Subject: 60 A watertight plug for site cables

We hire out pumps and welding sets to quarries and building sites. We need a cord plug for 60 A, 600 V, three phases and earth. It is sold without a cord, and site electricians fit and refit it with ordinary tools. We expect to take 20,000 a year and can pay about 35 euros each.

It must fit the watertight 63 A sockets to IEC 60309-2, 5 h position. These take a round shroud 69.5 mm outside (within 0.4 mm where it guides), at least 61.5 mm inside and 67 mm deep, with a key 7.5 mm wide and 6 mm high. Three phase contacts of 8 mm and an earth of 10 mm sit evenly on a 36.5 mm circle, with the earth 30 degrees from the key. The phases stand 65 mm from the shroud's floor and the earth 66 mm. Earth must make first and break last.

The socket has two opposite locking ramps, sloped at 6 degrees, for lugs 23 mm wide that reach in to 91 mm diameter. Its rim seals at about 85 mm diameter. A gloved hand must be able to lock and release the plug.

Our cords are four-core rubber, 26.7 to 36.8 mm thick, with conductors of 13 to 21 mm². People drag machines by them, so the plug must stand 600 N at the cord end, along or across, and none of it may reach the terminals.

The plug lies in mud and rain, gets dropped, and must be IP67 when mated. Insulation near live parts must be V0. Keep 6.35 mm between poles, through air and over surfaces. Opening it must take a tool. Our closing cap hangs on a strap, 10 by 3 mm, which needs a place on the plug.

Please stay within 300 mm long, 130 mm across and 1,000 g without cord.

---

**What the socket fixes and what the cord demands**

The socket settles the front: shroud, key, contacts and locking lugs. The open questions lie behind it: how the plug opens for wiring, how it seals on cords that differ by 10 mm, and how a pull on the cord gets past the terminals.

I size for 670 N, about a tenth over the brief. Along the cord, it ends at the locking lugs. Across the cord, it bends the plug. The cord leaves the plug's mouth about 180 mm behind the joint between the housings, so that joint sees 670 N × 0.18 m = 121 N m.

**An insulating body in two halves**

The body could be die-cast aluminium. The rear housing alone is about 115 cm³, so at equal walls aluminium adds some 180 g to an 860 g plug and breaks the 1,000 g limit. Thinner walls would win some of that back, but a metal shell also needs an earth bond and an insulating liner, and both add cost. I choose toughened V0 nylon (PA6).

The halves could be held by four screws round the flange. On a 46.5 mm radius the worst one would carry 2 × 121 / (4 × 0.0465) = 1,300 N, in an insert in plastic. A moulded thread, 76 mm with 3 mm pitch, spreads the same moment to 121,000 / (π × 38²) = 27 N per mm of circumference and adds no pieces. Three M3 screws then only have to stop it unwinding; a single one could give way to a hard twist by hand. Each head stands in one of its own five scallops in the flange, 10 degrees apart, because the thread does not always stop at the same angle.

An O-ring, 78 × 2.5 mm, lies in a groove 2 mm deep. When flange and brim meet, it is squeezed by 0.5 mm, or 20 %.

**Key and contacts that cannot be mismatched**

A separate contact carrier could be fitted at the wrong hour. Shroud, key and pin holes are therefore one moulding, the front housing, and the earth's 30 degrees are fixed in the tool.

Each contact is one piece of free-cutting brass: the pin in front, and behind it a barrel 17 mm across and 35 mm long for the conductor. A phase pin carries 60 A / 50 mm² = 1.2 A/mm². The barrels have 0.4 mm of end float and small side play, so the pins can find their sleeves. A flat on each barrel stops it turning. Neighbouring barrels are 8.8 mm apart, with nylon walls between them.

**Terminals for repeated wiring**

Crimped contacts would need a special tool on site, so I use two M6 set screws per pole. Bare screw tips would cut fine strands. A bronze plate, 7.2 mm wide, slides in a well 8 mm wide and spreads the load. It wraps round the rear screw, which lifts it again when backed out. Fully down, it leaves a 12.6 mm² space, less than the smallest conductor's 13 mm² of copper, so that one is gripped too.

A nylon cover with four sleeves closes over the barrels, held by one central screw. It takes the push on the pins when the plug goes in; the front housing's floor takes the pull.

**Locking ring and face seal**

The ring turns on the rear housing's hub. Its two lugs climb the socket's ramps, and its web pushes the housing's brim forward until the socket's rim squeezes the face gasket. At 670 N plus about 100 N from the gasket, each lug carries 385 N. With that load at its tip, 6.3 mm from the wall, the bending stress is 385 × 6.3 / 69 mm³ = 35 MPa, against about 60 MPa for polycarbonate at yield. That is for a pull along the cord; a pull across it tilts the plug and can load one lug more.

A flat gasket has some 2,100 mm² of face, and 100 N on it gives only 0.05 MPa. I stand it on a ridge 0.5 mm wide at the tip, which raises the pressure there to about 0.75 MPa. The 6 degree ramp pushes back with 0.105 of the thrust, so any friction above that holds the ring without a catch.

**One cord entry for 26.7 to 36.8 mm**

A single rubber gland with a 38 mm bore would have to shorten by about 3.3 mm just to touch the thinnest cord, and I have 3 mm of stroke. So the gland takes 32 mm and up, and a bush inside it, pulled out by hand, takes the thinner cords. That costs less than packing two glands.

The gland nut presses on a steel washer, which slips, so the rubber is not twisted. An M3 screw locks the nut in one of 24 gaps between teeth on the neck.

**Keeping the pull off the terminals**

Squeezed rubber alone should not carry 600 N, because it creeps. The nut therefore extends into a frame with two jaws, drawn together by two M5 screws. They close to 20 mm and open to 37 mm. At 800 N a screw, the jaws press with 1,600 N; two faces at a friction of 0.3 hold 960 N. The pull goes through jaws, frame and neck thread into the housing.

**Processes at 20,000 a year**

- Housings, ring, nut, cover and jaws are injection moulded. This asks for draft, walls mostly of 2 to 4 mm, and threads that unscrew from the tool or part in its slides. The jaws are glass-filled nylon.
- Pins are turned from bar, then milled, drilled and tapped.
- Pressure plates, clamp plate and washer are stamped and plated.
- Face gasket, gland and bush are compression moulded in chloroprene; the label is die cut.
- Screws, lock nuts, inserts and O-ring are bought in standard sizes.

**Order of assembly**

Label and face gasket go on the front housing. The pins go in from behind, then their screws, the pressure plates, the cover and its screw. The rear housing gets its three inserts and O-ring, and the ring snaps on from behind, its lugs passing two notches in the brim. The housings are screwed together and locked. Gland, bush and washer follow, then the nut with its clamp already built, and last the locking screw.

**Check against the brief**

- Socket fit: met for the sizes given while dry, but probably missed in the wet; how far the ring runs up the ramps is to be tested on a socket. The shroud is 69.2 mm at the mouth, 69.5 mm at its full bands and 69.7 mm at the root; inside it is 61.5 mm or more; it is 67 mm deep. Key, pins and lugs are to the sizes given, though draft narrows the key to 7.2 mm at the mouth. If the shroud swells like the hub, by 0.3 mm on a 41.3 mm radius, its bands reach 70.0 mm, over the 69.9 mm allowed. Bands and root must be made smaller.
- Earth first: to be tested. It leads by 1 mm, or 0.6 mm with the float against it, so the order also depends on the socket's sleeves.
- 6.35 mm between poles: met, 8.5 mm between barrels with their side play against it; no surface path can be shorter.
- 60 A on conductors of 13 to 21 mm²: to be tested for pull-out and heating.
- Cord range: the clamp meets it, 20 to 37 mm, with only 0.2 mm to spare on the thickest cord. The seal is to be tested. In the neck the bush closes to about 29.8 mm and the bare gland to about 35.5 mm, so for the thicker cords of either range the gland must be taken out and slid on the cord first. Whether that extra step will do on site has yet to be asked of the buyer.
- 600 N: to be tested, since the grip rests on assumed friction. The lugs' share of a pull across the cord must be worked out first.
- IP67: to be tested mated. The floating pins have no seals, so an unmated plug needs its cap.
- Drops: to be tested.
- Ordinary tools: missed in part. Hexagon keys and screwdrivers do most of the work, but the 66 mm flats need large spanners. The rear housing and the gland nut must each get lugs that a stout screwdriver can lever against, low enough on the housing for the locking ring to slip over them; their strength has to be worked out, and they may complicate the moulds.
- Locking by gloved hand: to be tested; I estimate 4 N m.
- V0 insulation: specified for the nylon and polycarbonate; their data sheets must show it at 1.6 mm, the cover's thinnest sleeve wall.
- Tool to open: to be tested. The three housing screws have to be taken out with a key. I estimate that one alone would hold only about 9 N m against a hard twist by hand, and if it gave way, 600 V terminals would lie open. Three hold 3 × 9 = 27 N m if they share the load, which a twist test has to show.
- Cap strap: met; the ring's eye is 15 mm wide and 5.5 mm high, and its arch still 11.8 mm wide at the top of the 10 by 3 mm strap.
- Size: met, 272 mm long with the nut run on loosely and 114 mm across, against 300 and 130 mm.
- Mass: met, 860 g against 1,000 g.
- Price: not costed; this has to be done against the 35 euros before release. The moulded threads, one-piece pins and bush serve it; the three housing screws and the screwdriver lugs work against it.

I have yet to put the screwdriver lugs and the smaller shroud into the model below. They hold up its release, because electricians must be able to fit the plug on site and it must enter its socket when wet.

design.py (build123d, millimetres) builds the pieces and their assembly, and ends with product, the parts list, where each made piece names the folder of its shop programs. Its other words: bodies: what moves as one, the first standing still; joins: how the copies of a body hold; joints: a tree, each at 0 in the pose drawn; stops: copies that meet at the end of a range; followers: pushed along until they touch; order: each copy with the way it comes from, and how far; show: about six seconds of the product at work; stands: false if it is held, hung or bolted down; pushed: stays until it is moved on; yearly: how many are made in a year; spec: the ratings, loads, sizes and flows of such a product; turn: leaves its place by turning; tools: tool points with their payload.

FILE: design.py
from math import cos, radians, sin, tan

from build123d import *


# Round pieces have z along the plug, from their front face toward the cord. _AT is a depth behind the shroud's mouth.
KEY_ANGLE, RING_ANGLE = 135, 113  # seen from the front, anticlockwise from +x
DRAFT, WALL, PLAY = 0.6, 3, 0.25
SLOPE = tan(radians(DRAFT))
CORD_R = 19.25  # passes cords of 26.7 to 36.8

# Mating face to IEC 60309-2, 63 A
SHROUD_R, SHROUD_BORE_R, SHROUD_L = 34.75, 30.75, 67
KEY_W, KEY_H = 7.5, 6
PIN_CIRCLE_R, EARTH_ANGLE = 18.25, 30  # the earth pin's angle from the key gives 5 h
PHASE_D, PHASE_L, EARTH_D, EARTH_L = 8, 65, 10, 66
TIP_ROUND = 0.3  # of the diameter

# Front housing, face gasket and label
WAIST_R, WAIST_FROM, WAIST_TO = 34.3, 15, 60
STUB_AT, STUB_NOSE = 65.2, 0.8
KEY_POCKET, KEY_POCKET_R = (2.5, 10), 35
FLANGE_R, FLANGE_BACK = 45, SHROUD_L + WALL
SPIGOT_D, SPIGOT_PITCH, SPIGOT_L, SPIGOT_BORE_R = 76, 3, 13, 34  # the housings screw together
GASKET_R, GASKET_T = 43.5, 3
RIDGE_R, RIDGE_H, RIDGE_W = 42.5, 1.2, (1.3, 0.5)  # sealing ridge on the gasket's back, at root and tip
RUBBER_TIGHT = 0.5
LABEL_W, LABEL_ARC, LABEL_T, LABEL_CORNER, LABEL_AT, LABEL_ANGLE = 22, 66, 0.15, 3, 29, 235
FIELD_R, FIELD_W, FIELD_ARC = 34.1, 24, 69  # sunk field for the label

# Rear housing
REAR_AT = FLANGE_BACK
BRIM_R = 50.8
BRIM_T, NOTCH_ANGLE = 4.5, 180  # two notches let the ring's lugs pass
HUB_R, HUB_L, BORE_R = 41.3, 16, 36.25  # the hub is the ring's journal
BARBS, BARB_R, BARB_H, BARB_L = 3, 20, 1.3, 6  # crescents that keep the ring on
SHELL_R, SHELL_L = 39.75, 64
FLATS, FLATS_CORNER_R, FLATS_BORE_R = 66, 34.7, 30.6
BEAD_R, BEAD_FROM, BEAD_TO = 36.75, 84.5, 88.5
NECK_R, TEETH, TOOTH_R, TOOTH_ARC, TEETH_TO = 26.25, 24, 27.7, 3, 105
THREAD_D, THREAD_PITCH, THREAD_FROM, REAR_L = 58, 2, 108, 124
SEAT_R, SEAT_Z, SEAT_CONE = 25.5, 108, 2.5

# Seal and lock between the housings
SEAL_BORE, SEAL_CORD = 78, 2.5  # 50 Shore A, greased
GROOVE_R, GROOVE_W, GROOVE_DEPTH = 39.5, 3.2, 2  # squeezed by 20 % when flange and brim meet
CATCH_R, CATCH_L, CATCH_HEAD_D = 46.5, 4, 5.5  # each housing screw's head stands in a scallop of the flange
CATCH_ANGLES = 180, 70, 290  # from the key, clear of the brim's notches
SCALLOPS, SCALLOP_STEP = 5, 10  # take up the scatter of the thread's start

# Locking ring
RING_AT, RING_L, RING_R, RING_BORE_R, RING_LIP = 53, 23.5, 57, 51.8, 3.5
RING_BODY_R, RING_BACK_R = 56.1, 55
RING_WEB = REAR_AT + BRIM_T - RING_AT
RING_WEB_R = HUB_R + 0.6  # the nylon hub swells by 0.3 in the wet
GRIPS, GRIP_W = 12, 7.5
LUG_R, LUG_W, LUG_FROM, LUG_T, LUG_RAMP = 45.5, 23, 0.6, 4.8, 6
EYE_W, EYE_H, EYE_SLOT = 27, 12, (7.5, 6.5)
MARKS, MARK_D, MARK_DEPTH = 18, 3, 0.15
PIP_ANGLE, PIP_H = -72, 3.5

# Terminals
BARREL_D, BARREL_L = 17, 35
WELL_W, WELL_H, WELL_L, WELL_X = 8, 10.5, 26, -1.25  # a slot, so that the pressure plate shuts the strands in over all its travel
FLAT_X, FLAT_L, EDGE = 6, 7, 0.5
TERMINAL_D, TERMINAL_PITCH, TERMINAL_L, TERMINAL_Z, TERMINAL_TRAVEL = 6, 1, 12, (17, 28), 5.25
PAD_T, PAD_W, PAD_L, PAD_BEND, PAD_X = 0.46, 7.2, 24, 1, 1.6
PAD_SPAN, PAD_HOOK, PAD_HOLE_D = TERMINAL_L + 2 * PLAY, 11, 4.2
BARREL_AT = FLANGE_BACK

# Pin pockets and terminal cover
THIN, PIN_FLOAT, TAIL_ROOM = 2, 0.4, 0.6
POCKET_R, POCKET_H = (BARREL_D + PLAY) / 2, 6
DIVIDER_H, POST_H, POST_D, POST_PILOT_D = 12.5, 14, 9, 3.3
SPUR_W = 4.4  # spurs on the dividers key the cover by its sleeves
COVER_AT = BARREL_AT + POCKET_H + 0.5
SLEEVE_L = BARREL_AT + BARREL_L + PIN_FLOAT - COVER_AT
COVER_R, ENTRY_D, ENTRY_X, SLOT_W, CENTRE_R, CENTRE_HOLE_D = 29.5, 11, -2, 7.8, 8.6, 4.6
CENTRE_Z = BARREL_AT + POST_H - COVER_AT

# Cord gland, its bush and the friction washer
GLAND_L, GLAND_BORE_R, GLAND_SQUEEZE = 10, 19, 3
BUSH_BORE_R, BUSH_LEAD = 15.5, 2
RIB_Z, RIB_H, RIB_W = GLAND_L / 2, 0.7, (4, 2.5)  # the gland's sealing rib, which also keeps the bush
STEEL_T, WASHER_BORE_R = 1.9, 20
GLAND_AT = REAR_AT + SEAT_Z
WASHER_AT = GLAND_AT + GLAND_L

# Gland nut
NUT_TRAVEL = 18
NUT_AT = REAR_AT + BEAD_TO + NUT_TRAVEL
NUT_R, NUT_L, NUT_BEAD, NUT_MOUTH, NUT_MOUTH_R = 36.7, 95.5, 5, 2, 30.4
HEX_L, HEX_CORNER_R, HEX_BLEND = 39, 36, 6
CORING_R, CORING_FLATS = (31.5, 34.4), 63.6
CORING_W, CORING_L = (17.5, 10), 34  # at mouth and floor
NOSE_Z = WASHER_AT + STEEL_T - GLAND_SQUEEZE + NUT_TRAVEL - NUT_AT  # pushes the washer
TUBE_R, WEB_T = 22.5, 4
TUBE_END = 90
FRAME_Z, WINDOW_Z, WINDOW_W = 58.5, 71, 17.5
PILLAR_X = 7.5
GUIDE_Y, GUIDE_W, GUIDE_H = 12.75, 2.6, 1.3
FLUTES, FLUTE_DEPTH, FLUTE_L = 6, 1.2, 11
LOCK_Z, LOCK_D, LOCK_PITCH, LOCK_L, LOCK_OUT = 10, 3, 0.5, 8, 4.1
LOCK_BOSS_R, LOCK_BOSS_H = 3.5, 1.5  # the screw's head seats when its tip is 1.2 deep between the teeth
INSERT_D, INSERT_L = 4, 5

# Cord clamp; z runs outward from the pillars
JAW_L, JAW_W, JAW_EAR, JAW_H, JAW_ARCH = 69, 17, 6.5, 20, 55
SADDLE_R, SADDLE_H, CLAMP_OPENS = 18.5, 2.5, 17  # 20 shut, 37 open
NUT_JAW_L, NUT_JAW_Z = 66.5, WEB_T - 2 * PILLAR_X
JAW_POCKET = (38, 2.4)
STRAP_L, STRAP_W, STRAP_Z, STRAP_FOOT, STRAP_RISE, STRAP_ANGLE = 64, 12, 5, 18, 13, 60
STRAP_BEND, STRAP_CORNER = 2.5, 1
STRAP_CROWN = STRAP_FOOT - STRAP_RISE / tan(radians(STRAP_ANGLE))
CLAMP_X, CLAMP_D, CLAMP_PITCH, CLAMP_L, CLAMP_HOLE_D = 25.5, 5, 0.8, 40, 5.5
CLAMP_NUT_FLATS, CLAMP_NUT_Z = 8, NUT_JAW_Z + 4.5
NUT_POCKET_D = 9  # the corners of the nuts, 9.24 across, bite in like a knurl


def polar(r, angle):
    return r * cos(radians(angle)), r * sin(radians(angle))


def turned(*corners):
    """A solid of revolution about z through corners (r, z) or (r, z, fillet)."""
    with BuildPart() as part:
        with BuildSketch(Plane.XZ) as section:
            Polygon(*[c[:2] for c in corners], align=None)
            for r, z, radius in (c for c in corners if len(c) == 3):
                fillet(section.vertices().sort_by_distance((r, z))[0], radius)
        revolve(axis=Axis.Z)
    return part.part


def drafted(d, start, end):
    """A boss or core pin along z that is d across at its start and narrows toward its end."""
    return turned((0, start), (d / 2, start), (d / 2 - abs(end - start) * SLOPE, end), (0, end))


def key_outline(grow=0):
    with BuildSketch() as outline:
        with Locations((SHROUD_R, 0)):
            SlotOverall(2 * (KEY_H + grow), KEY_W + 2 * grow)
    return outline.sketch


def hexagon(flats, corner_r):
    with BuildSketch() as outline:
        RegularPolygon(flats / 2, 6, major_radius=False, rotation=30)
        Circle(corner_r, mode=Mode.INTERSECT)
    return outline.sketch


def band(inner_r, outer_r, width, arc):
    """An arc of a tube, centred on +x."""
    with BuildPart() as part:
        Cylinder(outer_r, width, arc, rotation=(0, 0, -arc / 2), align=(Align.NONE, Align.NONE, Align.CENTER))
        Cylinder(inner_r, width, mode=Mode.SUBTRACT)
    return part.part


RAMP = Plane.XY.offset(LUG_T).rotated((LUG_RAMP, 0, 0))  # friction holds four times what this slope pushes back
POLES = [Rot(0, 0, EARTH_ANGLE + 90 * k) * Pos(PIN_CIRCLE_R, 0) for k in range(4)]  # earth, L1, L2, L3
CATCHES = [Rot(0, 0, angle) * Pos(CATCH_R, 0) * Rot(180, 0, 0) for angle in CATCH_ANGLES]  # on the brim
CLAMP_HOLES = [Pos(side * CLAMP_X, 0) for side in (1, -1)]
RIB = [(GLAND_BORE_R - k * RIB_H, RIB_Z + side * RIB_W[k] / 2) for side, k in ((1, 0), (1, 1), (-1, 1), (-1, 0))]


def make_front_housing():
    """Shroud, key and contact carrier are one moulding, so the earth pin's hour cannot be altered."""
    spigot_r, end = SPIGOT_D / 2, FLANGE_BACK + SPIGOT_L
    with BuildPart() as part:
        # shroud, flange and threaded spigot
        add(turned((0, 0), (SHROUD_R - WAIST_FROM * SLOPE, 0, 1), (SHROUD_R, WAIST_FROM), (WAIST_R, WAIST_FROM),
                   (WAIST_R, WAIST_TO), (SHROUD_R, WAIST_TO), (SHROUD_R + 0.1, SHROUD_L), (FLANGE_R, SHROUD_L, 0.6),
                   (FLANGE_R, FLANGE_BACK), (spigot_r, FLANGE_BACK), (spigot_r, end - 1.5), (spigot_r - 1.5, end),
                   (SPIGOT_BORE_R + 0.2, end), (SPIGOT_BORE_R, FLANGE_BACK, 0.8), (0, FLANGE_BACK)))
        # the key, and its stub at the root, which locates the gasket
        for front, back, grow, nose in ((0, WAIST_FROM, 0, 1), (STUB_AT, SHROUD_L, 0.1, STUB_NOSE)):
            with BuildSketch(Plane.XY.offset(back)):
                add(key_outline(grow))
            key = extrude(amount=front - back, taper=DRAFT, mode=Mode.PRIVATE)
            add(key.fillet(nose, key.edges().group_by(Axis.Z)[0]))
        add(turned((0, 0), (SHROUD_BORE_R + 1.4, 0), (SHROUD_BORE_R + SHROUD_L * SLOPE, 0.7), (SHROUD_BORE_R, SHROUD_L), (0, SHROUD_L)),
            mode=Mode.SUBTRACT)
        with Locations(Pos(0, 0, LABEL_AT) * Rot(0, 0, KEY_ANGLE - LABEL_ANGLE)):
            add(band(FIELD_R, SHROUD_R, FIELD_W, FIELD_ARC), mode=Mode.SUBTRACT)
        # the key is cored from one flank
        with BuildSketch(Plane((KEY_POCKET_R, KEY_W / 2, WAIST_FROM / 2), (1, 0, 0), (0, -1, 0))):
            RectangleRounded(*KEY_POCKET, 1, align=(Align.MIN, Align.CENTER))
        extrude(amount=KEY_W - THIN, taper=1, mode=Mode.SUBTRACT)
        # scallops for the housing screws' heads
        with BuildSketch(Plane.XY.offset(SHROUD_L)):
            for angle in CATCH_ANGLES:
                with PolarLocations(CATCH_R, SCALLOPS, angle - SCALLOPS // 2 * SCALLOP_STEP, SCALLOPS * SCALLOP_STEP):
                    Circle(CATCH_HEAD_D / 2 + 0.2)
        extrude(amount=WALL, mode=Mode.SUBTRACT)
        # pockets whose flats keep the pins from turning
        for grow, taper, mode in ((THIN, DRAFT, Mode.ADD), (0, -DRAFT, Mode.SUBTRACT)):
            with BuildSketch(mode=Mode.PRIVATE) as pocket:
                Circle(POCKET_R + grow)
                split(bisect_by=Plane.YZ.offset(FLAT_X + 0.15 + grow), keep=Keep.BOTTOM)
            with BuildSketch(Plane.XY.offset(BARREL_AT)):
                with Locations(POLES):
                    add(pocket.sketch)
            extrude(amount=POCKET_H, taper=taper, mode=mode)
        # dividing walls with their spurs, and the post for the cover's screw
        for angle in (45, 135):
            with BuildSketch(Plane.XY.offset(BARREL_AT)):
                Rectangle(2 * SPIGOT_BORE_R + THIN, THIN, rotation=EARTH_ANGLE + angle)
            extrude(amount=DIVIDER_H, taper=DRAFT)
        for width, height in ((SPUR_W + THIN, POCKET_H), (SPUR_W, DIVIDER_H)):
            with BuildSketch(Plane.XY.offset(BARREL_AT)):
                with PolarLocations(PIN_CIRCLE_R * cos(radians(45)), 4, EARTH_ANGLE + 45):
                    Rectangle(THIN, width)
            extrude(amount=height, taper=DRAFT)
        add(drafted(POST_D, BARREL_AT, BARREL_AT + POST_H))
        add(drafted(POST_PILOT_D + 0.1, BARREL_AT + POST_H, BARREL_AT), mode=Mode.SUBTRACT)
        for pole, d in zip(POLES, (EARTH_D, PHASE_D, PHASE_D, PHASE_D)):
            with Locations(pole * Pos(0, 0, BARREL_AT)):
                CounterSinkHole((d + PLAY) / 2, d / 2 + 0.6, WALL, 90)
    return part.part


def make_face_gasket():
    """40 Shore A. It stands on a narrow ridge under the socket's rim, so that a hand on the ring squeezes it by 0.45."""
    sheet, (root, tip) = GASKET_T - RIDGE_H, RIDGE_W
    with BuildPart() as part:
        with BuildSketch():
            Circle(GASKET_R)
            Circle(SHROUD_R - RUBBER_TIGHT, mode=Mode.SUBTRACT)
            add(key_outline(), mode=Mode.SUBTRACT)
        extrude(amount=sheet)
        add(turned((RIDGE_R - root / 2, sheet), (RIDGE_R + root / 2, sheet), (RIDGE_R + tip / 2, GASKET_T), (RIDGE_R - tip / 2, GASKET_T)))
    return part.part


def make_label():
    with BuildPart() as part:
        add(band(FIELD_R, FIELD_R + LABEL_T, LABEL_W, LABEL_ARC))
        fillet(part.edges().sort_by(SortBy.LENGTH)[:4], LABEL_CORNER)
    return part.part


def lug_window():
    """The room behind a lug's ramp, which runs out through the ring's web."""
    with BuildPart() as part:
        with BuildSketch():
            Rectangle(RING_R, LUG_W + 2 * PLAY, align=(Align.MIN, Align.CENTER))
        extrude(amount=RING_WEB + WALL, taper=-1)
        Cylinder(RING_BORE_R + 0.05, 3 * RING_L, rotation=(0, DRAFT, 90), mode=Mode.INTERSECT)
        Cylinder(LUG_R - PLAY, 3 * RING_L, rotation=(0, -1, 90), mode=Mode.SUBTRACT)
        split(bisect_by=RAMP)
    return part.part


def make_locking_ring():
    foot_r, web_back, rim_r = RING_BORE_R - 0.25, RING_WEB + WALL, (RING_R + RING_BORE_R) / 2
    window = lug_window()
    with BuildPart() as part:
        # grip ribs
        with BuildSketch(Plane.XY.offset(RING_LIP)):
            with PolarLocations(RING_R, GRIPS):
                Rectangle(2 * WALL, GRIP_W)
        extrude(amount=RING_L - RING_LIP, taper=DRAFT)
        add(turned((0, RING_LIP), (RING_R - 0.1, RING_LIP), (RING_R - 0.3, RING_L, 0.8), (0, RING_L)), mode=Mode.INTERSECT)
        # wall, and the web that draws the rear housing's brim forward
        add(turned((RING_BORE_R, 0), (RING_R, 0, 0.8), (RING_R, RING_LIP), (RING_BODY_R, RING_LIP), (RING_BACK_R, RING_L),
                   (RING_BACK_R - 2, web_back), (RING_WEB_R, web_back), (RING_WEB_R, RING_WEB, 0.5), (foot_r, RING_WEB, 0.8)))
        # bayonet lugs for the ramps of a watertight IEC 60309-2 socket
        with BuildPart(mode=Mode.PRIVATE) as lug:
            with BuildSketch(Plane.XY.offset(LUG_FROM)):
                with Locations((LUG_R, 0)):
                    Rectangle(LUG_W, LUG_W)
            extrude(amount=2 * LUG_T, taper=-1)
            Cylinder(rim_r, RING_L, rotation=(0, 0, 90), mode=Mode.INTERSECT)
            Cylinder(LUG_R, RING_L, rotation=(0, -1, 90), mode=Mode.SUBTRACT)
            split(bisect_by=RAMP, keep=Keep.BOTTOM)
            fillet(lug.edges().sort_by_distance((LUG_R, 0, 0))[0], 0.8)
        with PolarLocations(0, 2):
            add(lug.part)
            add(window, mode=Mode.SUBTRACT)
        # eye for the strap of a closing cap
        with BuildPart():
            with BuildSketch(Plane.YZ.offset(LUG_R)) as eye:
                with Locations((0, RING_L)):
                    Trapezoid(EYE_W, EYE_H, 55, align=(Align.CENTER, Align.MIN))
                    fillet(eye.vertices().group_by(Axis.Y)[-1], 8)
                    Ellipse(*EYE_SLOT, mode=Mode.SUBTRACT)
            extrude(amount=RING_R - LUG_R)
            add(turned((RING_BORE_R + 0.4, RING_L), (RING_BACK_R, RING_L), (RING_BACK_R - 0.2, RING_L + EYE_H),
                       (RING_BORE_R + 0.6, RING_L + EYE_H)), mode=Mode.INTERSECT)
        # index pip, and ejector seats on the rim
        with Locations((*polar(RING_BACK_R - 1.7, PIP_ANGLE), RING_L + PIP_H / 2)):
            Cone(1.5, 0.7, PIP_H)
        with PolarLocations(rim_r, MARKS, 180 / MARKS):
            Cylinder(MARK_D / 2, 2 * MARK_DEPTH, mode=Mode.SUBTRACT)
    return part.part


def brim_notches():
    with BuildPart() as part:
        with BuildSketch():
            Rectangle(2 * RING_R, LUG_W + 2, rotation=KEY_ANGLE - NOTCH_ANGLE)
            Circle(FLANGE_R - 0.1, mode=Mode.SUBTRACT)
        extrude(amount=BRIM_T, taper=1)
    return part.part


def make_rear_housing():
    step, spigot_r, barb_z = SHELL_L - WALL, SPIGOT_D / 2, BRIM_T + WALL + 2 * PLAY
    with BuildPart() as part:
        # brim and hub for the ring, shell, spanner flats, bead and threaded neck
        add(turned((0, 0), (BRIM_R, 0), (BRIM_R, BRIM_T - 0.1, 0.8), (HUB_R, BRIM_T, 0.5), (HUB_R, HUB_L), (SHELL_R + 0.25, HUB_L + 4),
                   (SHELL_R, SHELL_L, 1.5), (0, SHELL_L + 2)))
        with PolarLocations(HUB_R + BARB_H - BARB_R, BARBS):
            add(turned((0, barb_z), (BARB_R, barb_z), (BARB_R, barb_z + 1), (BARB_R - 1.5, barb_z + BARB_L), (0, barb_z + BARB_L)))
        with BuildSketch(Plane.XY.offset(step)):
            add(hexagon(FLATS, FLATS_CORNER_R))
        extrude(amount=BEAD_FROM + 1 - step)
        add(turned((0, BEAD_FROM - 1), (BEAD_R, BEAD_FROM, 1.6), (BEAD_R, BEAD_TO, 1.6), (NECK_R, BEAD_TO), (NECK_R, THREAD_FROM),
                   (THREAD_D / 2, THREAD_FROM + 1), (THREAD_D / 2, REAR_L - 1.5), (THREAD_D / 2 - 1.5, REAR_L), (0, REAR_L)))
        # teeth for the locking screw; one flank of each lies along the draw of the nearest of four slides
        with BuildSketch(mode=Mode.PRIVATE) as quarter:
            for k in range(TEETH // 8):
                near, far = (polar(TOOTH_R, (k + 0.5) * 360 / TEETH + side * TOOTH_ARC / 2) for side in (-1, 1))
                Polygon((0, 0), near, far, (0, far[1] + 2 * SLOPE * far[0]), align=None)
            mirror(about=Plane.XZ)
        with BuildSketch(Plane.XY.offset(BEAD_TO)):
            with PolarLocations(0, 4):
                add(quarter.sketch)
        extrude(amount=TEETH_TO - BEAD_TO)
        # thread for the front housing, bore and gland seat
        add(turned((0, 0), (spigot_r + EDGE, 0), (spigot_r, EDGE), (spigot_r, SPIGOT_L + 1.5), (BORE_R, HUB_L),
                   (BORE_R - step * SLOPE, step, 1), (FLATS_BORE_R + 0.25, step, 1.5),
                   (FLATS_BORE_R, BEAD_FROM + 0.5, 1), (NECK_R - WALL + 0.25, BEAD_FROM + 1, 1.5), (NECK_R - WALL, SEAT_Z - THIN, 1),
                   (CORD_R, SEAT_Z - WALL), (CORD_R, SEAT_Z), (SEAT_R, SEAT_Z + SEAT_CONE), (SEAT_R + 0.15, REAR_L - EDGE),
                   (SEAT_R + 1, REAR_L), (0, REAR_L)), mode=Mode.SUBTRACT)
        # in the brim: the seal's groove, the notches and the holes for inserts
        with BuildSketch():
            Circle(GROOVE_R + GROOVE_W)
            Circle(GROOVE_R, mode=Mode.SUBTRACT)
        extrude(amount=GROOVE_DEPTH, mode=Mode.SUBTRACT)
        fillet(part.edges().filter_by_position(Axis.Z, GROOVE_DEPTH - 0.01, GROOVE_DEPTH + 0.01), 0.4)
        add(brim_notches(), mode=Mode.SUBTRACT)
        with Locations(CATCHES):
            Hole(INSERT_D / 2, BRIM_T)
    return part.part


def make_pin(d, length):
    """z = 0 is the shoulder; the flat and the terminal screws face +x."""
    r, tip = BARREL_D / 2, -length - WALL
    with BuildPart() as part:
        add(turned((0, tip), (d / 2, tip, TIP_ROUND * d), (d / 2, 0, 0.4), (r - EDGE, 0), (r, EDGE), (r, BARREL_L), (0, BARREL_L)))
        with BuildSketch(Plane((WELL_X, 0, BARREL_L))):
            SlotOverall(WELL_H, WELL_W)
        extrude(amount=-WELL_L, mode=Mode.SUBTRACT)
        chamfer(part.edges().group_by(Axis.Z)[-1], EDGE)
        with Locations((FLAT_X, 0, 0)):
            Box(r, BARREL_D, FLAT_L, align=(Align.MIN, Align.CENTER, Align.MIN), mode=Mode.SUBTRACT)
        with BuildSketch(Plane.YZ):
            with Locations([(0, z) for z in TERMINAL_Z]):
                Circle(TERMINAL_D / 2)
        extrude(amount=r, mode=Mode.SUBTRACT)
    return part.part


def make_phase_pin():
    return make_pin(PHASE_D, PHASE_L)


def make_earth_pin():
    return make_pin(EARTH_D, EARTH_L)


def make_pressure_plate():
    """A stirrup round the rear terminal screw: the tips press its long leg on the strands, and backing out lifts it by its short leg."""
    with BuildPart() as part:
        with BuildSketch(Plane.XZ) as side:
            Polygon((0, 0), (0, PAD_SPAN), (PAD_HOOK, PAD_SPAN), (PAD_HOOK, PAD_SPAN + PAD_T), (-PAD_T, PAD_SPAN + PAD_T),
                    (-PAD_T, -PAD_T), (PAD_L, -PAD_T), (PAD_L, 0), align=None)
            fillet(side.vertices().group_by(Axis.X)[1], PAD_BEND)
            fillet(side.vertices().group_by(Axis.X)[0], PAD_BEND + PAD_T)
        extrude(amount=PAD_W / 2, both=True)
        # hole for the hexagon key
        with Locations((BARREL_L - TERMINAL_Z[1], 0, PAD_SPAN + PAD_T)):
            Hole(PAD_HOLE_D / 2, PAD_T)
    return part.part


def make_terminal_cover():
    top = SLEEVE_L + WALL
    with BuildPart() as part:
        add(turned((0, SLEEVE_L), (COVER_R, SLEEVE_L), (COVER_R, top, 1), (0, top)))
        with Locations(POLES):
            add(drafted(2 * (POCKET_R + THIN + PLAY), SLEEVE_L, 0))
        add(drafted(2 * CENTRE_R, SLEEVE_L, CENTRE_Z))
        with Locations(POLES):
            add(drafted(2 * (POCKET_R + SLEEVE_L * SLOPE), 0, SLEEVE_L), mode=Mode.SUBTRACT)
        # slots for the terminal screws, which also guide the pressure plates
        with BuildSketch():
            with Locations(POLES):
                Rectangle(BARREL_D, SLOT_W + 0.4, align=(Align.MIN, Align.CENTER))
        extrude(amount=SLEEVE_L + TAIL_ROOM, taper=DRAFT, mode=Mode.SUBTRACT)
        # wire entries, and the well that keeps the screw away from them
        with Locations([pole * Pos(ENTRY_X, 0, top) for pole in POLES]):
            CounterSinkHole(ENTRY_D / 2, ENTRY_D / 2 + 1, WALL, 90)
        add(drafted(2 * (CENTRE_R - THIN), top, CENTRE_Z + WALL), mode=Mode.SUBTRACT)
        add(drafted(CENTRE_HOLE_D, CENTRE_Z + WALL, CENTRE_Z), mode=Mode.SUBTRACT)
    return part.part


def make_cord_gland():
    """40 Shore A, for cords of 32 to 36.8: it swells on to the thinnest after 1.8 of the nut's 3 mm. The collar keeps the washer."""
    r, collar_r, top = SEAT_R + RUBBER_TIGHT, WASHER_BORE_R + RUBBER_TIGHT, GLAND_L + STEEL_T - PLAY
    return turned((GLAND_BORE_R, 0), (CORD_R, 0), (r, SEAT_CONE), (r, GLAND_L, 0.5),
                  (collar_r, GLAND_L), (collar_r, top, 0.7), (GLAND_BORE_R, top, 0.5), *RIB)


def make_gland_bush():
    """40 Shore A. Lines the gland for cords of 26.7 to 32, and is pulled out by hand for thicker ones."""
    return turned((BUSH_BORE_R, 0, 0.5), (GLAND_BORE_R, 0, 0.5), *reversed(RIB), (GLAND_BORE_R, GLAND_L),
                  (BUSH_BORE_R + BUSH_LEAD / 2, GLAND_L), (BUSH_BORE_R, GLAND_L - BUSH_LEAD))


def make_friction_washer():
    with BuildPart() as part:
        with BuildSketch():
            Circle(SEAT_R - PLAY)
            Circle(WASHER_BORE_R, mode=Mode.SUBTRACT)
        extrude(amount=STEEL_T)
    return part.part


def nut_bore():
    # stepped mouth
    floor = HEX_L - WALL
    return turned((0, 0), (NUT_MOUTH_R, 0), (NUT_MOUTH_R, EDGE), (THREAD_D / 2 + EDGE, EDGE), (THREAD_D / 2, NUT_MOUTH),
                  (THREAD_D / 2, floor), (TUBE_R, floor), (TUBE_R - 0.2, NOSE_Z),
                  (CORD_R + 0.35, NOSE_Z), (CORD_R, FRAME_Z + WALL), (CORD_R + 0.35, TUBE_END, 2.2), (TUBE_R, TUBE_END), (0, NUT_L))


def clamp_window(far):
    """One jaw's window with its guide ribs; the far one reaches in between the pillars, the near one has the screw holes."""
    sill = Plane((PILLAR_X, 0, WINDOW_Z), (0, 1, 0), (1, 0, 0))
    with BuildPart() as part:
        with BuildSketch(sill):
            RectangleRounded(2 * NUT_R + WALL, WINDOW_W, 1)
        extrude(amount=NUT_R, taper=-DRAFT)
        if far:  # room for the nut jaw
            with BuildSketch(sill):
                RectangleRounded(NUT_JAW_L + 1, WINDOW_W, 1)
            extrude(amount=NUT_JAW_Z, taper=DRAFT)
        else:
            with Locations([sill.location * hole for hole in CLAMP_HOLES]):
                add(drafted(CLAMP_HOLE_D + 0.2, 0, -WEB_T))
        with BuildSketch(sill.offset(NUT_JAW_Z)):
            with Locations((GUIDE_Y, WINDOW_W / 2), (-GUIDE_Y, WINDOW_W / 2)):
                RectangleRounded(GUIDE_W, 2 * GUIDE_H, 0.8)
        extrude(amount=NUT_R + WALL, taper=DRAFT, mode=Mode.SUBTRACT)
    return part.part.rotate(Axis.Z, 180 * far)


def make_gland_nut():
    windows = [clamp_window(far) for far in (False, True)]
    floor, bell_z, rim_r = HEX_L - WALL, WINDOW_Z + WINDOW_W / 2, NUT_R - FLUTE_DEPTH - 2.5
    with BuildPart() as part:
        # hexagon and four webs
        add(turned((0, 1), (HEX_CORNER_R + 0.1, 1), (HEX_CORNER_R + 0.1, HEX_L - 0.5, 2), (0, HEX_L + 1.5)))
        with BuildSketch(Plane.XY.offset(floor)):
            Rectangle(WEB_T - 0.5, 2 * NUT_R)
            with PolarLocations(0, 2, 90):
                Trapezoid(WEB_T + 0.5, NUT_R, 90 - DRAFT, align=(Align.CENTER, Align.MIN))
        extrude(amount=FRAME_Z + 1 - floor)
        with BuildSketch() as outline:
            add(hexagon(FLATS, HEX_CORNER_R))
            fillet(outline.vertices(), HEX_BLEND)
        extrude(amount=NUT_L, mode=Mode.INTERSECT)
        # front bead, tube, clamp frame and end ring
        add(turned((0, 0), (NUT_R, 0, 1.5), (NUT_R, NUT_BEAD, 2.5), (TUBE_R, NUT_BEAD + 0.5), (TUBE_R, FRAME_Z), (NUT_R, FRAME_Z + 0.5, 1),
                   (NUT_R, NUT_L - FLUTE_L), (NUT_R - 0.2, NUT_L, 0.8), (rim_r + 0.2, NUT_L, 0.8), (rim_r, bell_z + WALL, 1),
                   (TUBE_R, bell_z + WALL, 1), (TUBE_R - 0.2, TUBE_END), (0, TUBE_END)))
        with BuildSketch(Plane.XY.offset(NUT_L)):
            with PolarLocations(0, FLUTES):
                Polygon((0, 0), polar(NUT_R + WALL, -90 / FLUTES), polar(NUT_R + WALL, 90 / FLUTES), align=None)
            Circle(NUT_R - FLUTE_DEPTH - 0.2, mode=Mode.SUBTRACT)
        extrude(amount=-FLUTE_L, taper=1, mode=Mode.SUBTRACT)
        add(nut_bore(), mode=Mode.SUBTRACT)
        # the hexagon's corners are cored
        with BuildPart(mode=Mode.PRIVATE) as blade:
            for z, width in zip((0, CORING_L), CORING_W):
                with BuildSketch(Plane.XY.offset(z)) as section:
                    add(hexagon(CORING_FLATS - 2 * z * SLOPE, CORING_R[1] - z * SLOPE))
                    Circle(CORING_R[0] + z * SLOPE, mode=Mode.SUBTRACT)
                    Rectangle(width, NUT_R, align=(Align.CENTER, Align.MIN), mode=Mode.INTERSECT)
                    fillet(section.vertices().sort_by(Axis.Y)[:4], 0.5)
            loft()
        with PolarLocations(0, 6):
            add(blade.part, mode=Mode.SUBTRACT)
        add(windows, mode=Mode.SUBTRACT)
        # boss for the locking screw's insert
        with Locations(Plane((FLATS / 2, 0, LOCK_Z), z_dir=(1, 0, 0))):
            Cone(LOCK_BOSS_R + 1, LOCK_BOSS_R, LOCK_BOSS_H, align=(Align.CENTER, Align.CENTER, Align.MIN))
            Hole(INSERT_D / 2, 2 * WALL)
    return part.part


def strap_side(lift, half):
    """Side view of all that lies under a clamp plate's lower face (lift 0) or upper face (lift STEEL_T)."""
    shift = lift * tan(radians(STRAP_ANGLE / 2))
    right = [(half, -STRAP_RISE), (half, lift), (STRAP_FOOT + shift, lift), (STRAP_CROWN + shift, STRAP_RISE + lift)]
    with BuildSketch(Plane.XZ) as side:
        Polygon(*right, *[(-x, z) for x, z in reversed(right)], align=None)
        fillet(side.vertices().group_by(Axis.Y)[1].sort_by(Axis.X)[1:3], STRAP_BEND + STEEL_T - lift)
        fillet(side.vertices().group_by(Axis.Y)[-1], STRAP_BEND + lift)
    return side.sketch


def jaw_blank(length, base):
    with BuildPart() as part:
        with BuildSketch(Plane.XZ):
            with BuildLine():
                arch = ThreePointArc((JAW_ARCH / 2, JAW_EAR), (0, JAW_H), (-JAW_ARCH / 2, JAW_EAR))
                Polyline(arch @ 1, (-length, JAW_EAR), (-length, base), (length, base), (length, JAW_EAR), arch @ 0)
            make_face()
            with Locations((0, SADDLE_H - SADDLE_R)):
                Circle(SADDLE_R, mode=Mode.SUBTRACT)
        extrude(amount=JAW_W, both=True)
        with BuildSketch(Plane.XY.offset(base)):
            RectangleRounded(length, JAW_W, 1.5)
        extrude(amount=JAW_H + 1 - base, taper=DRAFT, mode=Mode.INTERSECT)
        # grooves for the frame's guide ribs
        with BuildSketch(Plane.XY.offset(base)):
            with Locations((GUIDE_Y, JAW_W / 2), (-GUIDE_Y, JAW_W / 2)):
                RectangleRounded(GUIDE_W + 2 * PLAY, 2 * GUIDE_H - PLAY, 0.5)
        extrude(amount=JAW_H - base, taper=-DRAFT, mode=Mode.SUBTRACT)
        with Locations(CLAMP_HOLES):
            add(drafted(CLAMP_HOLE_D + 0.1, base, JAW_EAR), mode=Mode.SUBTRACT)
    return part.part


def jaw_pockets(jaw, base):
    # two pockets follow the jaw's back, and leave three ribs that bite the cord
    with BuildPart() as part:
        with BuildSketch(Plane.XY.offset(base)):
            with GridLocations(0, 6.5, 1, 2):
                Rectangle(*JAW_POCKET)
        extrude(amount=JAW_H - base, taper=DRAFT)
        add(Pos(0, 0, -WALL) * jaw, mode=Mode.INTERSECT)
    return part.part


def make_clamp_jaw():
    with BuildPart() as part:
        add(jaw_blank(JAW_L, 0))
        # channel for the steel plate
        with BuildPart(mode=Mode.SUBTRACT):
            with BuildSketch(Plane.XY.offset(STRAP_Z)):
                Rectangle(STRAP_L + 2 * PLAY, STRAP_W + PLAY)
            extrude(amount=JAW_H, taper=-DRAFT)
            extrude(Pos(0, 0, STRAP_Z) * strap_side(0, JAW_L), JAW_W, both=True, mode=Mode.SUBTRACT)
        add(jaw_pockets(part.part, 0), mode=Mode.SUBTRACT)
    return part.part


def make_nut_jaw():
    # reaches in between the pillars, so that the screws pass right through its lock nuts over the whole range
    with BuildPart() as part:
        add(jaw_blank(NUT_JAW_L, NUT_JAW_Z))
        add(jaw_pockets(part.part, NUT_JAW_Z), mode=Mode.SUBTRACT)
        with BuildSketch(Plane.XY.offset(CLAMP_NUT_Z)):
            with Locations(CLAMP_HOLES):
                add(hexagon(CLAMP_NUT_FLATS + 0.1, NUT_POCKET_D / 2))
        extrude(amount=JAW_H, taper=-DRAFT, mode=Mode.SUBTRACT)
    return part.part


def make_clamp_plate():
    """Spreads the screws' force on the jaw, and is captive under their heads."""
    with BuildPart() as part:
        extrude(strap_side(STEEL_T, STRAP_L / 2), STRAP_W / 2, both=True)
        extrude(strap_side(0, STRAP_L), STRAP_W, both=True, mode=Mode.SUBTRACT)
        fillet(part.edges().filter_by(Axis.Z), STRAP_CORNER)
        with Locations(CLAMP_HOLES):
            Hole(CLAMP_HOLE_D / 2)
    return part.part


def make_clamp_nut():
    with BuildPart() as part:
        extrude(hexagon(CLAMP_NUT_FLATS, CLAMP_NUT_FLATS), 4.7)
        add(turned((0, 4.7), (3.75, 4.7), (3.2, 6.2), (0, 6.2)))
        Hole(CLAMP_D / 2)
    return part.part


def make_pan_screw(d, length, head_d, head_h, pointed=True):
    tip_r, tip_l = (0.1 * d, 0.8 * d) if pointed else (0.4 * d, 0.1 * d)
    with BuildPart() as part:
        add(turned((0, -length), (tip_r, -length), (d / 2, tip_l - length), (d / 2, 0), (head_d / 2, 0), (head_d / 2, head_h, 0.6 * head_h), (0, head_h)))
        for angle in (0, 90):
            with BuildSketch(Plane.XZ.rotated((0, 0, angle))):
                Polygon((-0.55 * d, head_h), (0, 0.2 * head_h), (0.55 * d, head_h), align=None)
            extrude(amount=d / 8, both=True, mode=Mode.SUBTRACT)
    return part.part


def make_socket_screw(d, length, key, head_d=None):
    """A set screw, or a cap screw if it has a head."""
    r, top = d / 2, d if head_d else 0
    with BuildPart() as part:
        add(turned((0, -length), (0.8 * r, -length), (r, 0.2 * r - length), (r, 0), (0, 0)))
        if head_d:
            add(turned((0, 0), (head_d / 2, 0), (head_d / 2, top, 0.3), (0, top)))
        with BuildSketch(Plane.XY.offset(top)):
            RegularPolygon(key / 2, 6, major_radius=False)
        extrude(amount=-r, mode=Mode.SUBTRACT)
    return part.part


def make_thread_insert(length):
    return turned((LOCK_D / 2, 0), (LOCK_D / 2, -length), (INSERT_D / 2, -length), (INSERT_D / 2, 0))


def make_housing_seal():
    with BuildPart() as part:
        Torus((SEAL_BORE + SEAL_CORD) / 2, SEAL_CORD / 2)
    return part.part


def at(depth, angle=KEY_ANGLE):
    """A place on the plug's axis, with z toward the cord and x at that angle."""
    x, z = polar(1, angle)
    return Plane((0, depth, RING_R), (x, 0, z), (0, 1, 0)).location

OUTWARD = Rot(0, 90, 0)  # turns a piece's z away from the plug's axis
PINS = [at(BARREL_AT) * pole for pole in POLES]
PADS = [pin * Pos(PAD_X, 0, BARREL_L) * OUTWARD for pin in PINS]
TERMINALS = [pin * Pos(PAD_X + TERMINAL_L, 0, z) * OUTWARD for pin in PINS for z in TERMINAL_Z]
LOCK = at(NUT_AT) * Pos(FLATS / 2 + LOCK_OUT, 0, LOCK_Z) * OUTWARD
JAWS = [at(NUT_AT, KEY_ANGLE + turn) * Pos(PILLAR_X, 0, WINDOW_Z) * OUTWARD * Rot(0, 0, 90) for turn in (0, 180)]
CLAMP_SCREWS = [JAWS[0] * hole * Pos(0, 0, STRAP_Z + STEEL_T) for hole in CLAMP_HOLES]
CLAMP_NUTS = [JAWS[1] * hole * Pos(0, 0, CLAMP_NUT_Z) for hole in reversed(CLAMP_HOLES)]

SPIGOT_THREAD = {"male": True, "d": SPIGOT_D, "pitch": SPIGOT_PITCH, "from": [0, 0, FLANGE_BACK], "to": [0, 0, FLANGE_BACK + SPIGOT_L]}
HUB_THREAD = {"male": False, "d": SPIGOT_D, "pitch": SPIGOT_PITCH, "from": [0, 0, EDGE], "to": [0, 0, SPIGOT_L + 1.5]}
NECK_THREAD = {"male": True, "d": THREAD_D, "pitch": THREAD_PITCH, "from": [0, 0, THREAD_FROM + 1], "to": [0, 0, REAR_L]}
NUT_THREAD = {"male": False, "d": THREAD_D, "pitch": THREAD_PITCH, "from": [0, 0, NUT_MOUTH], "to": [0, 0, HEX_L - WALL]}
PIN_THREADS = [{"male": False, "d": TERMINAL_D, "pitch": TERMINAL_PITCH, "from": [BARREL_D / 2, 0, z], "to": [PAD_X, 0, z]} for z in TERMINAL_Z]

if __name__ == "__main__":
    phase_pin, pad, clamp_nut = make_phase_pin(), make_pressure_plate(), make_clamp_nut()
    terminal_screw, clamp_screw = make_socket_screw(TERMINAL_D, TERMINAL_L, 3), make_pan_screw(CLAMP_D, CLAMP_L, 9.5, 3.7, pointed=False)
    housing_insert, housing_screw = make_thread_insert(CATCH_L), make_socket_screw(LOCK_D, CATCH_L, 2.5, CATCH_HEAD_D)
    assembly = Compound(children=[
        at(0) * make_front_housing(),  # Front housing-1
        at(SHROUD_L - GASKET_T) * make_face_gasket(),  # Face gasket-1
        at(LABEL_AT, LABEL_ANGLE) * make_label(),  # Label-1
        at(RING_AT, RING_ANGLE) * make_locking_ring(),  # Locking ring-1
        at(REAR_AT + GROOVE_DEPTH / 2) * make_housing_seal(),  # Housing seal-1
        PINS[0] * make_earth_pin(),  # Earth pin-1
        *[place * phase_pin for place in PINS[1:]],  # Phase pin
        *[place * pad for place in PADS],  # Pressure plate
        *[place * terminal_screw for place in TERMINALS],  # Terminal screw
        at(COVER_AT) * make_terminal_cover(),  # Terminal cover-1
        at(COVER_AT + CENTRE_Z + WALL) * make_pan_screw(4.2, 16, 8, 3.5),  # Cover screw-1
        at(REAR_AT) * make_rear_housing(),  # Rear housing-1
        *[at(REAR_AT) * place * housing_insert for place in CATCHES],  # Housing insert
        *[at(REAR_AT) * place * housing_screw for place in CATCHES],  # Housing screw
        at(GLAND_AT) * make_cord_gland(),  # Cord gland-1
        at(GLAND_AT) * make_gland_bush(),  # Gland bush-1
        at(WASHER_AT) * make_friction_washer(),  # Friction washer-1
        at(NUT_AT) * make_gland_nut(),  # Gland nut-1
        LOCK * Pos(0, 0, LOCK_BOSS_H - LOCK_OUT) * make_thread_insert(INSERT_L),  # Thread insert-1
        LOCK * make_pan_screw(LOCK_D, LOCK_L, 5.6, 2.4, pointed=False),  # Locking screw-1
        JAWS[0] * make_clamp_jaw(),  # Clamp jaw-1
        JAWS[0] * Pos(0, 0, STRAP_Z) * make_clamp_plate(),  # Clamp plate-1
        JAWS[1] * make_nut_jaw(),  # Nut jaw-1
        *[place * clamp_nut for place in CLAMP_NUTS],  # Clamp nut
        *[place * clamp_screw for place in CLAMP_SCREWS],  # Clamp screw
    ])


def way(place, sign=1):
    return list(Plane(place).z_dir * sign)


def joint(name, kind, on, place, sign=1, **more):
    """A joint along a place's z that moves the body of the same name."""
    return {"name": name, "type": kind, "on": on, "moves": name, "at": list(place.position), "axis": way(place, sign), **more}


def made(name, material, finish, **more):
    return {name: {"folder": name.lower().replace(" ", "_"), "material": material, "finish": finish, **more}}


PALE, FRONT, BACK = "#dddedc plastic", [0, -1, 0], [0, 1, 0]
NUT_HOME = 360 * NUT_TRAVEL / THREAD_PITCH
NUT_OFF = 360 * (NUT_AT - REAR_AT - REAR_L) / THREAD_PITCH
LOCK_HOME = 360 * (LOCK_OUT - LOCK_BOSS_H) / LOCK_PITCH
LOCK_OFF = LOCK_HOME - 360 * (LOCK_L / LOCK_PITCH + 1)
TERMINAL_HOME = 360 * TERMINAL_TRAVEL / TERMINAL_PITCH
CLAMP_OFF = 360 * ((CLAMP_L - STEEL_T - STRAP_Z - 2 * PILLAR_X - CLAMP_NUT_Z) / CLAMP_PITCH + 1)


def clamp_open(gap):
    return {"near jaw": gap, **{f"clamp screw {k}": 360 * gap / CLAMP_PITCH for k in (1, 2)}}


product = {
    "name": "Watertight pin and sleeve plug, 60 A 600 V, 3P+E",
    "yearly": 20000,
    "stands": False,
    "pieces": {
        # the unfilled nylon is an impact-toughened grade
        **made("Front housing", "PA6 V0", "#1d1f23 plastic", threads=[SPIGOT_THREAD]),
        **made("Face gasket", "rubber CR", "black rubber"),
        **made("Label", "PET", "white plastic", flexible=True),
        **made("Locking ring", "PC V0", PALE),
        **made("Earth pin", "brass C360", "brass", threads=PIN_THREADS),
        **made("Phase pin", "brass C360", "brass", threads=PIN_THREADS),
        **made("Pressure plate", "phosphor bronze", "tin"),
        **made("Terminal cover", "PA6 V0", PALE),
        **made("Rear housing", "PA6 V0", PALE, threads=[HUB_THREAD, NECK_THREAD]),
        **made("Cord gland", "rubber CR", "black rubber"),
        **made("Gland bush", "rubber CR", "black rubber"),
        **made("Friction washer", "steel DC01", "zinc steel"),
        **made("Gland nut", "PA6 V0", PALE, threads=[NUT_THREAD]),
        **made("Clamp jaw", "PA6-GF30 V0", PALE),  # the jaws are glass-filled to bear 1,100 N from each screw
        **made("Nut jaw", "PA6-GF30 V0", PALE),
        **made("Clamp plate", "structural steel S355", "zinc steel"),
        "Housing seal": {"bought": f"ORING {SEAL_BORE}x{SEAL_CORD}", "material": "rubber EPDM"},
        "Terminal screw": {"bought": f"ISO4026 M{TERMINAL_D}x{TERMINAL_L}", "finish": "zinc steel"},
        "Cover screw": {"bought": "TAPPING 4.2x16", "finish": "zinc steel"},
        "Housing screw": {"bought": f"ISO4762 M{LOCK_D}x{CATCH_L}", "material": "stainless steel 304", "finish": "stainless steel"},
        "Housing insert": {"bought": f"INSERT M{LOCK_D}x{CATCH_L}", "finish": "nickel"},
        "Locking screw": {"bought": f"ISO7045 M{LOCK_D}x{LOCK_L}", "material": "stainless steel 304", "finish": "stainless steel"},
        "Thread insert": {"bought": f"INSERT M{LOCK_D}x{INSERT_L}", "finish": "nickel"},
        "Clamp screw": {"bought": f"ISO7045 M{CLAMP_D}x{CLAMP_L}", "material": "stainless steel 304", "finish": "stainless steel"},
        "Clamp nut": {"bought": f"ISO7040 M{CLAMP_D}", "finish": "zinc steel"},
    },
    "bodies": {
        "plug": ["Front housing-1"],  # for wiring, the housing screws are taken out and the housings are unscrewed
        "ring": ["Locking ring-1"],
        "nut": ["Gland nut-1", "Thread insert-1"],
        "washer": ["Friction washer-1"],
        "lock": ["Locking screw-1"],
        "near jaw": ["Clamp jaw-1", "Clamp plate-1"],
        "far jaw": ["Nut jaw-1", "Clamp nut-1", "Clamp nut-2"],
        **{f"clamp screw {k}": [f"Clamp screw-{k}"] for k in (1, 2)},
        **{f"terminal {k}": [f"Terminal screw-{k}"] for k in range(1, 9)},
        **{f"plate {k}": [f"Pressure plate-{k}"] for k in range(1, 5)},
    },
    "joins": [
        ["Label-1", "Front housing-1", "glue"],
        ["Face gasket-1", "Front housing-1", "press"],  # stretched round the shroud
        ["Cord gland-1", "Rear housing-1", "press"],
        ["Gland bush-1", "Cord gland-1", "snap"],
        ["Locking ring-1", "Rear housing-1", "snap"],
        *[[f"Housing insert-{k}", "Rear housing-1", "press"] for k in (1, 2, 3)],  # knurled and heat-set
        ["Thread insert-1", "Gland nut-1", "press"],  # knurled and heat-set
        *[[f"Clamp nut-{k}", "Nut jaw-1", "press"] for k in (1, 2)],
    ],
    "joints": [
        # the ring spins freely here; on a socket, the gasket's thrust and friction on the ramps hold it
        joint("ring", "hinge", "plug", at(RING_AT), -1, holds_by="hand"),
        # on a cord the gland stops the nut up to its stroke short of home, where the locking screw still meets the teeth
        joint("nut", "screw", "plug", at(NUT_AT), -1, pitch=THREAD_PITCH, range=[NUT_OFF, NUT_HOME], comes_out=True),
        # the washer stays on the gland's collar; its slide is the rubber giving and recovering
        joint("washer", "slide", "plug", at(WASHER_AT), -1, range=[0, GLAND_SQUEEZE + 0.1]),
        joint("lock", "screw", "nut", LOCK, -1, pitch=LOCK_PITCH, range=[LOCK_OFF, LOCK_HOME], comes_out=True, after={"nut": NUT_HOME}),
        # the cord pushes the jaws apart as far as the screws allow; without the screws they lift out
        joint("far jaw", "slide", "nut", JAWS[1], range=[0, CLAMP_OPENS], after=clamp_open(CLAMP_OPENS), holds_by="load"),
        joint("near jaw", "slide", "far jaw", JAWS[0], range=[0, CLAMP_OPENS], holds_by="load",
              after={name: turn for name, turn in clamp_open(CLAMP_OPENS).items() if name != "near jaw"}),
        *[joint(f"clamp screw {k}", "screw", "far jaw", place, pitch=CLAMP_PITCH, range=[0, CLAMP_OFF], comes_out=True)
          for k, place in enumerate(CLAMP_SCREWS, 1)],
        # the rear screw of a terminal carries the pressure plate, so it is run down first
        *[joint(f"terminal {k}", "screw", "plug", place, -1, pitch=TERMINAL_PITCH, range=[0, TERMINAL_HOME],
                after={f"terminal {k + 1}": TERMINAL_HOME} if k % 2 else {}) for k, place in enumerate(TERMINALS, 1)],
        *[joint(f"plate {k}", "slide", "plug", place, -1, range=[0, TERMINAL_TRAVEL], holds_by="load") for k, place in enumerate(PADS, 1)],
    ],
    "stops": [
        {"joint": "nut", "at": NUT_HOME, "between": ["Gland nut-1", "Rear housing-1"]},
        {"joint": "lock", "at": LOCK_HOME, "between": ["Locking screw-1", "Thread insert-1"]},
        {"joint": "near jaw", "at": 0, "between": ["Clamp jaw-1", "Gland nut-1"]},
        {"joint": "near jaw", "at": CLAMP_OPENS, "between": ["Clamp plate-1", "Clamp screw-1"]},
        {"joint": "far jaw", "at": 0, "between": ["Nut jaw-1", "Gland nut-1"]},
        {"joint": "far jaw", "at": CLAMP_OPENS, "between": ["Clamp jaw-1", "Gland nut-1"]},
    ],
    "followers": [
        {"joint": "washer", "between": ["Friction washer-1", "Gland nut-1"], "pushed": True},
        *[{"joint": f"plate {k}", "between": [f"Pressure plate-{k}", f"Terminal screw-{2 * k - 1}", f"Terminal screw-{2 * k}"], "pushed": True}
          for k in range(1, 5)],
    ],
    "order": [
        {"put": ["Front housing-1"]},
        {"put": ["Label-1"], "from": way(at(0, LABEL_ANGLE) * OUTWARD), "travel": 20},
        {"put": ["Face gasket-1"], "from": FRONT, "travel": 75},
        {"put": ["Earth pin-1", "Phase pin-1", "Phase pin-2", "Phase pin-3"], "from": BACK, "travel": 90},
        *[{"put": [f"Terminal screw-{2 * k + 1}", f"Terminal screw-{2 * k + 2}"], "from": way(place), "travel": 20} for k, place in enumerate(PADS)],
        {"put": [f"Pressure plate-{k}" for k in range(1, 5)], "from": BACK, "travel": 30},
        {"put": ["Terminal cover-1"], "from": BACK, "travel": 40},
        {"put": ["Cover screw-1"], "from": BACK, "travel": 45},
        {"group": "body", "steps": [
            {"put": ["Rear housing-1"]},
            {"put": [f"Housing insert-{k}" for k in (1, 2, 3)], "from": FRONT, "travel": 10},
            {"put": ["Housing seal-1"], "from": FRONT, "travel": 10},
            {"put": ["Locking ring-1"], "from": BACK, "travel": 145,
             "turn": {"at": list(at(RING_AT).position), "axis": FRONT, "angle": NOTCH_ANGLE - RING_ANGLE}}]},
        {"put": ["@body"], "from": BACK, "travel": 60},
        {"put": [f"Housing screw-{k}" for k in (1, 2, 3)], "from": FRONT, "travel": 80},
        {"put": ["Cord gland-1"], "from": BACK, "travel": 25},
        {"put": ["Gland bush-1"], "from": BACK, "travel": 25},
        {"put": ["Friction washer-1"], "from": BACK, "travel": 15},
        {"group": "clamp", "steps": [
            {"put": ["Gland nut-1"]},
            {"put": ["Thread insert-1"], "from": way(LOCK), "travel": 10},
            *[{"put": [copy], "from": way(JAWS[side]), "travel": 35}
              for copy, side in (("Clamp jaw-1", 0), ("Clamp plate-1", 0), ("Nut jaw-1", 1), ("Clamp nut-1", 1), ("Clamp nut-2", 1))],
            {"put": ["Clamp screw-1", "Clamp screw-2"], "from": way(JAWS[0]), "travel": 65}]},
        {"put": ["@clamp"], "from": BACK, "travel": 30},
        {"put": ["Locking screw-1"], "from": way(LOCK), "travel": 15},
    ],
    "show": [
        {"move": {**clamp_open(CLAMP_OPENS), "far jaw": CLAMP_OPENS / 2}, "seconds": 1},
        {"move": {"nut": NUT_HOME}, "seconds": 2.5},
        {"move": {"lock": LOCK_HOME}, "seconds": 0.6},
        {"move": {**clamp_open(CLAMP_OPENS / 3), "far jaw": CLAMP_OPENS / 6}, "seconds": 0.9},
        {"move": {"ring": 90}, "seconds": 1.2},
    ],
    "spec": {
        "volts": 600, "amps": 60, "hz": 60, "ka": 10, "watts_lost": 4, "ip": 67,
        "size": [2 * RING_R, NUT_AT + NUT_L, 2 * RING_R], "grams": 860,
        "loads": [{"on": "Gland nut-1", "newtons": 670, "way": BACK}, {"joint": "nut", "newton_metres": 20},
                  {"joint": "terminal 1", "newton_metres": 2.5}, {"joint": "clamp screw 1", "newton_metres": 1.75}],
        "mates": [["Front housing-1", "CEE 63 4 plug"]],
        "swap": {"pull": BACK, "grip": "Rear housing-1", "release": "ring", "live": True, "tools": False},  # rated to break its load
    },
}
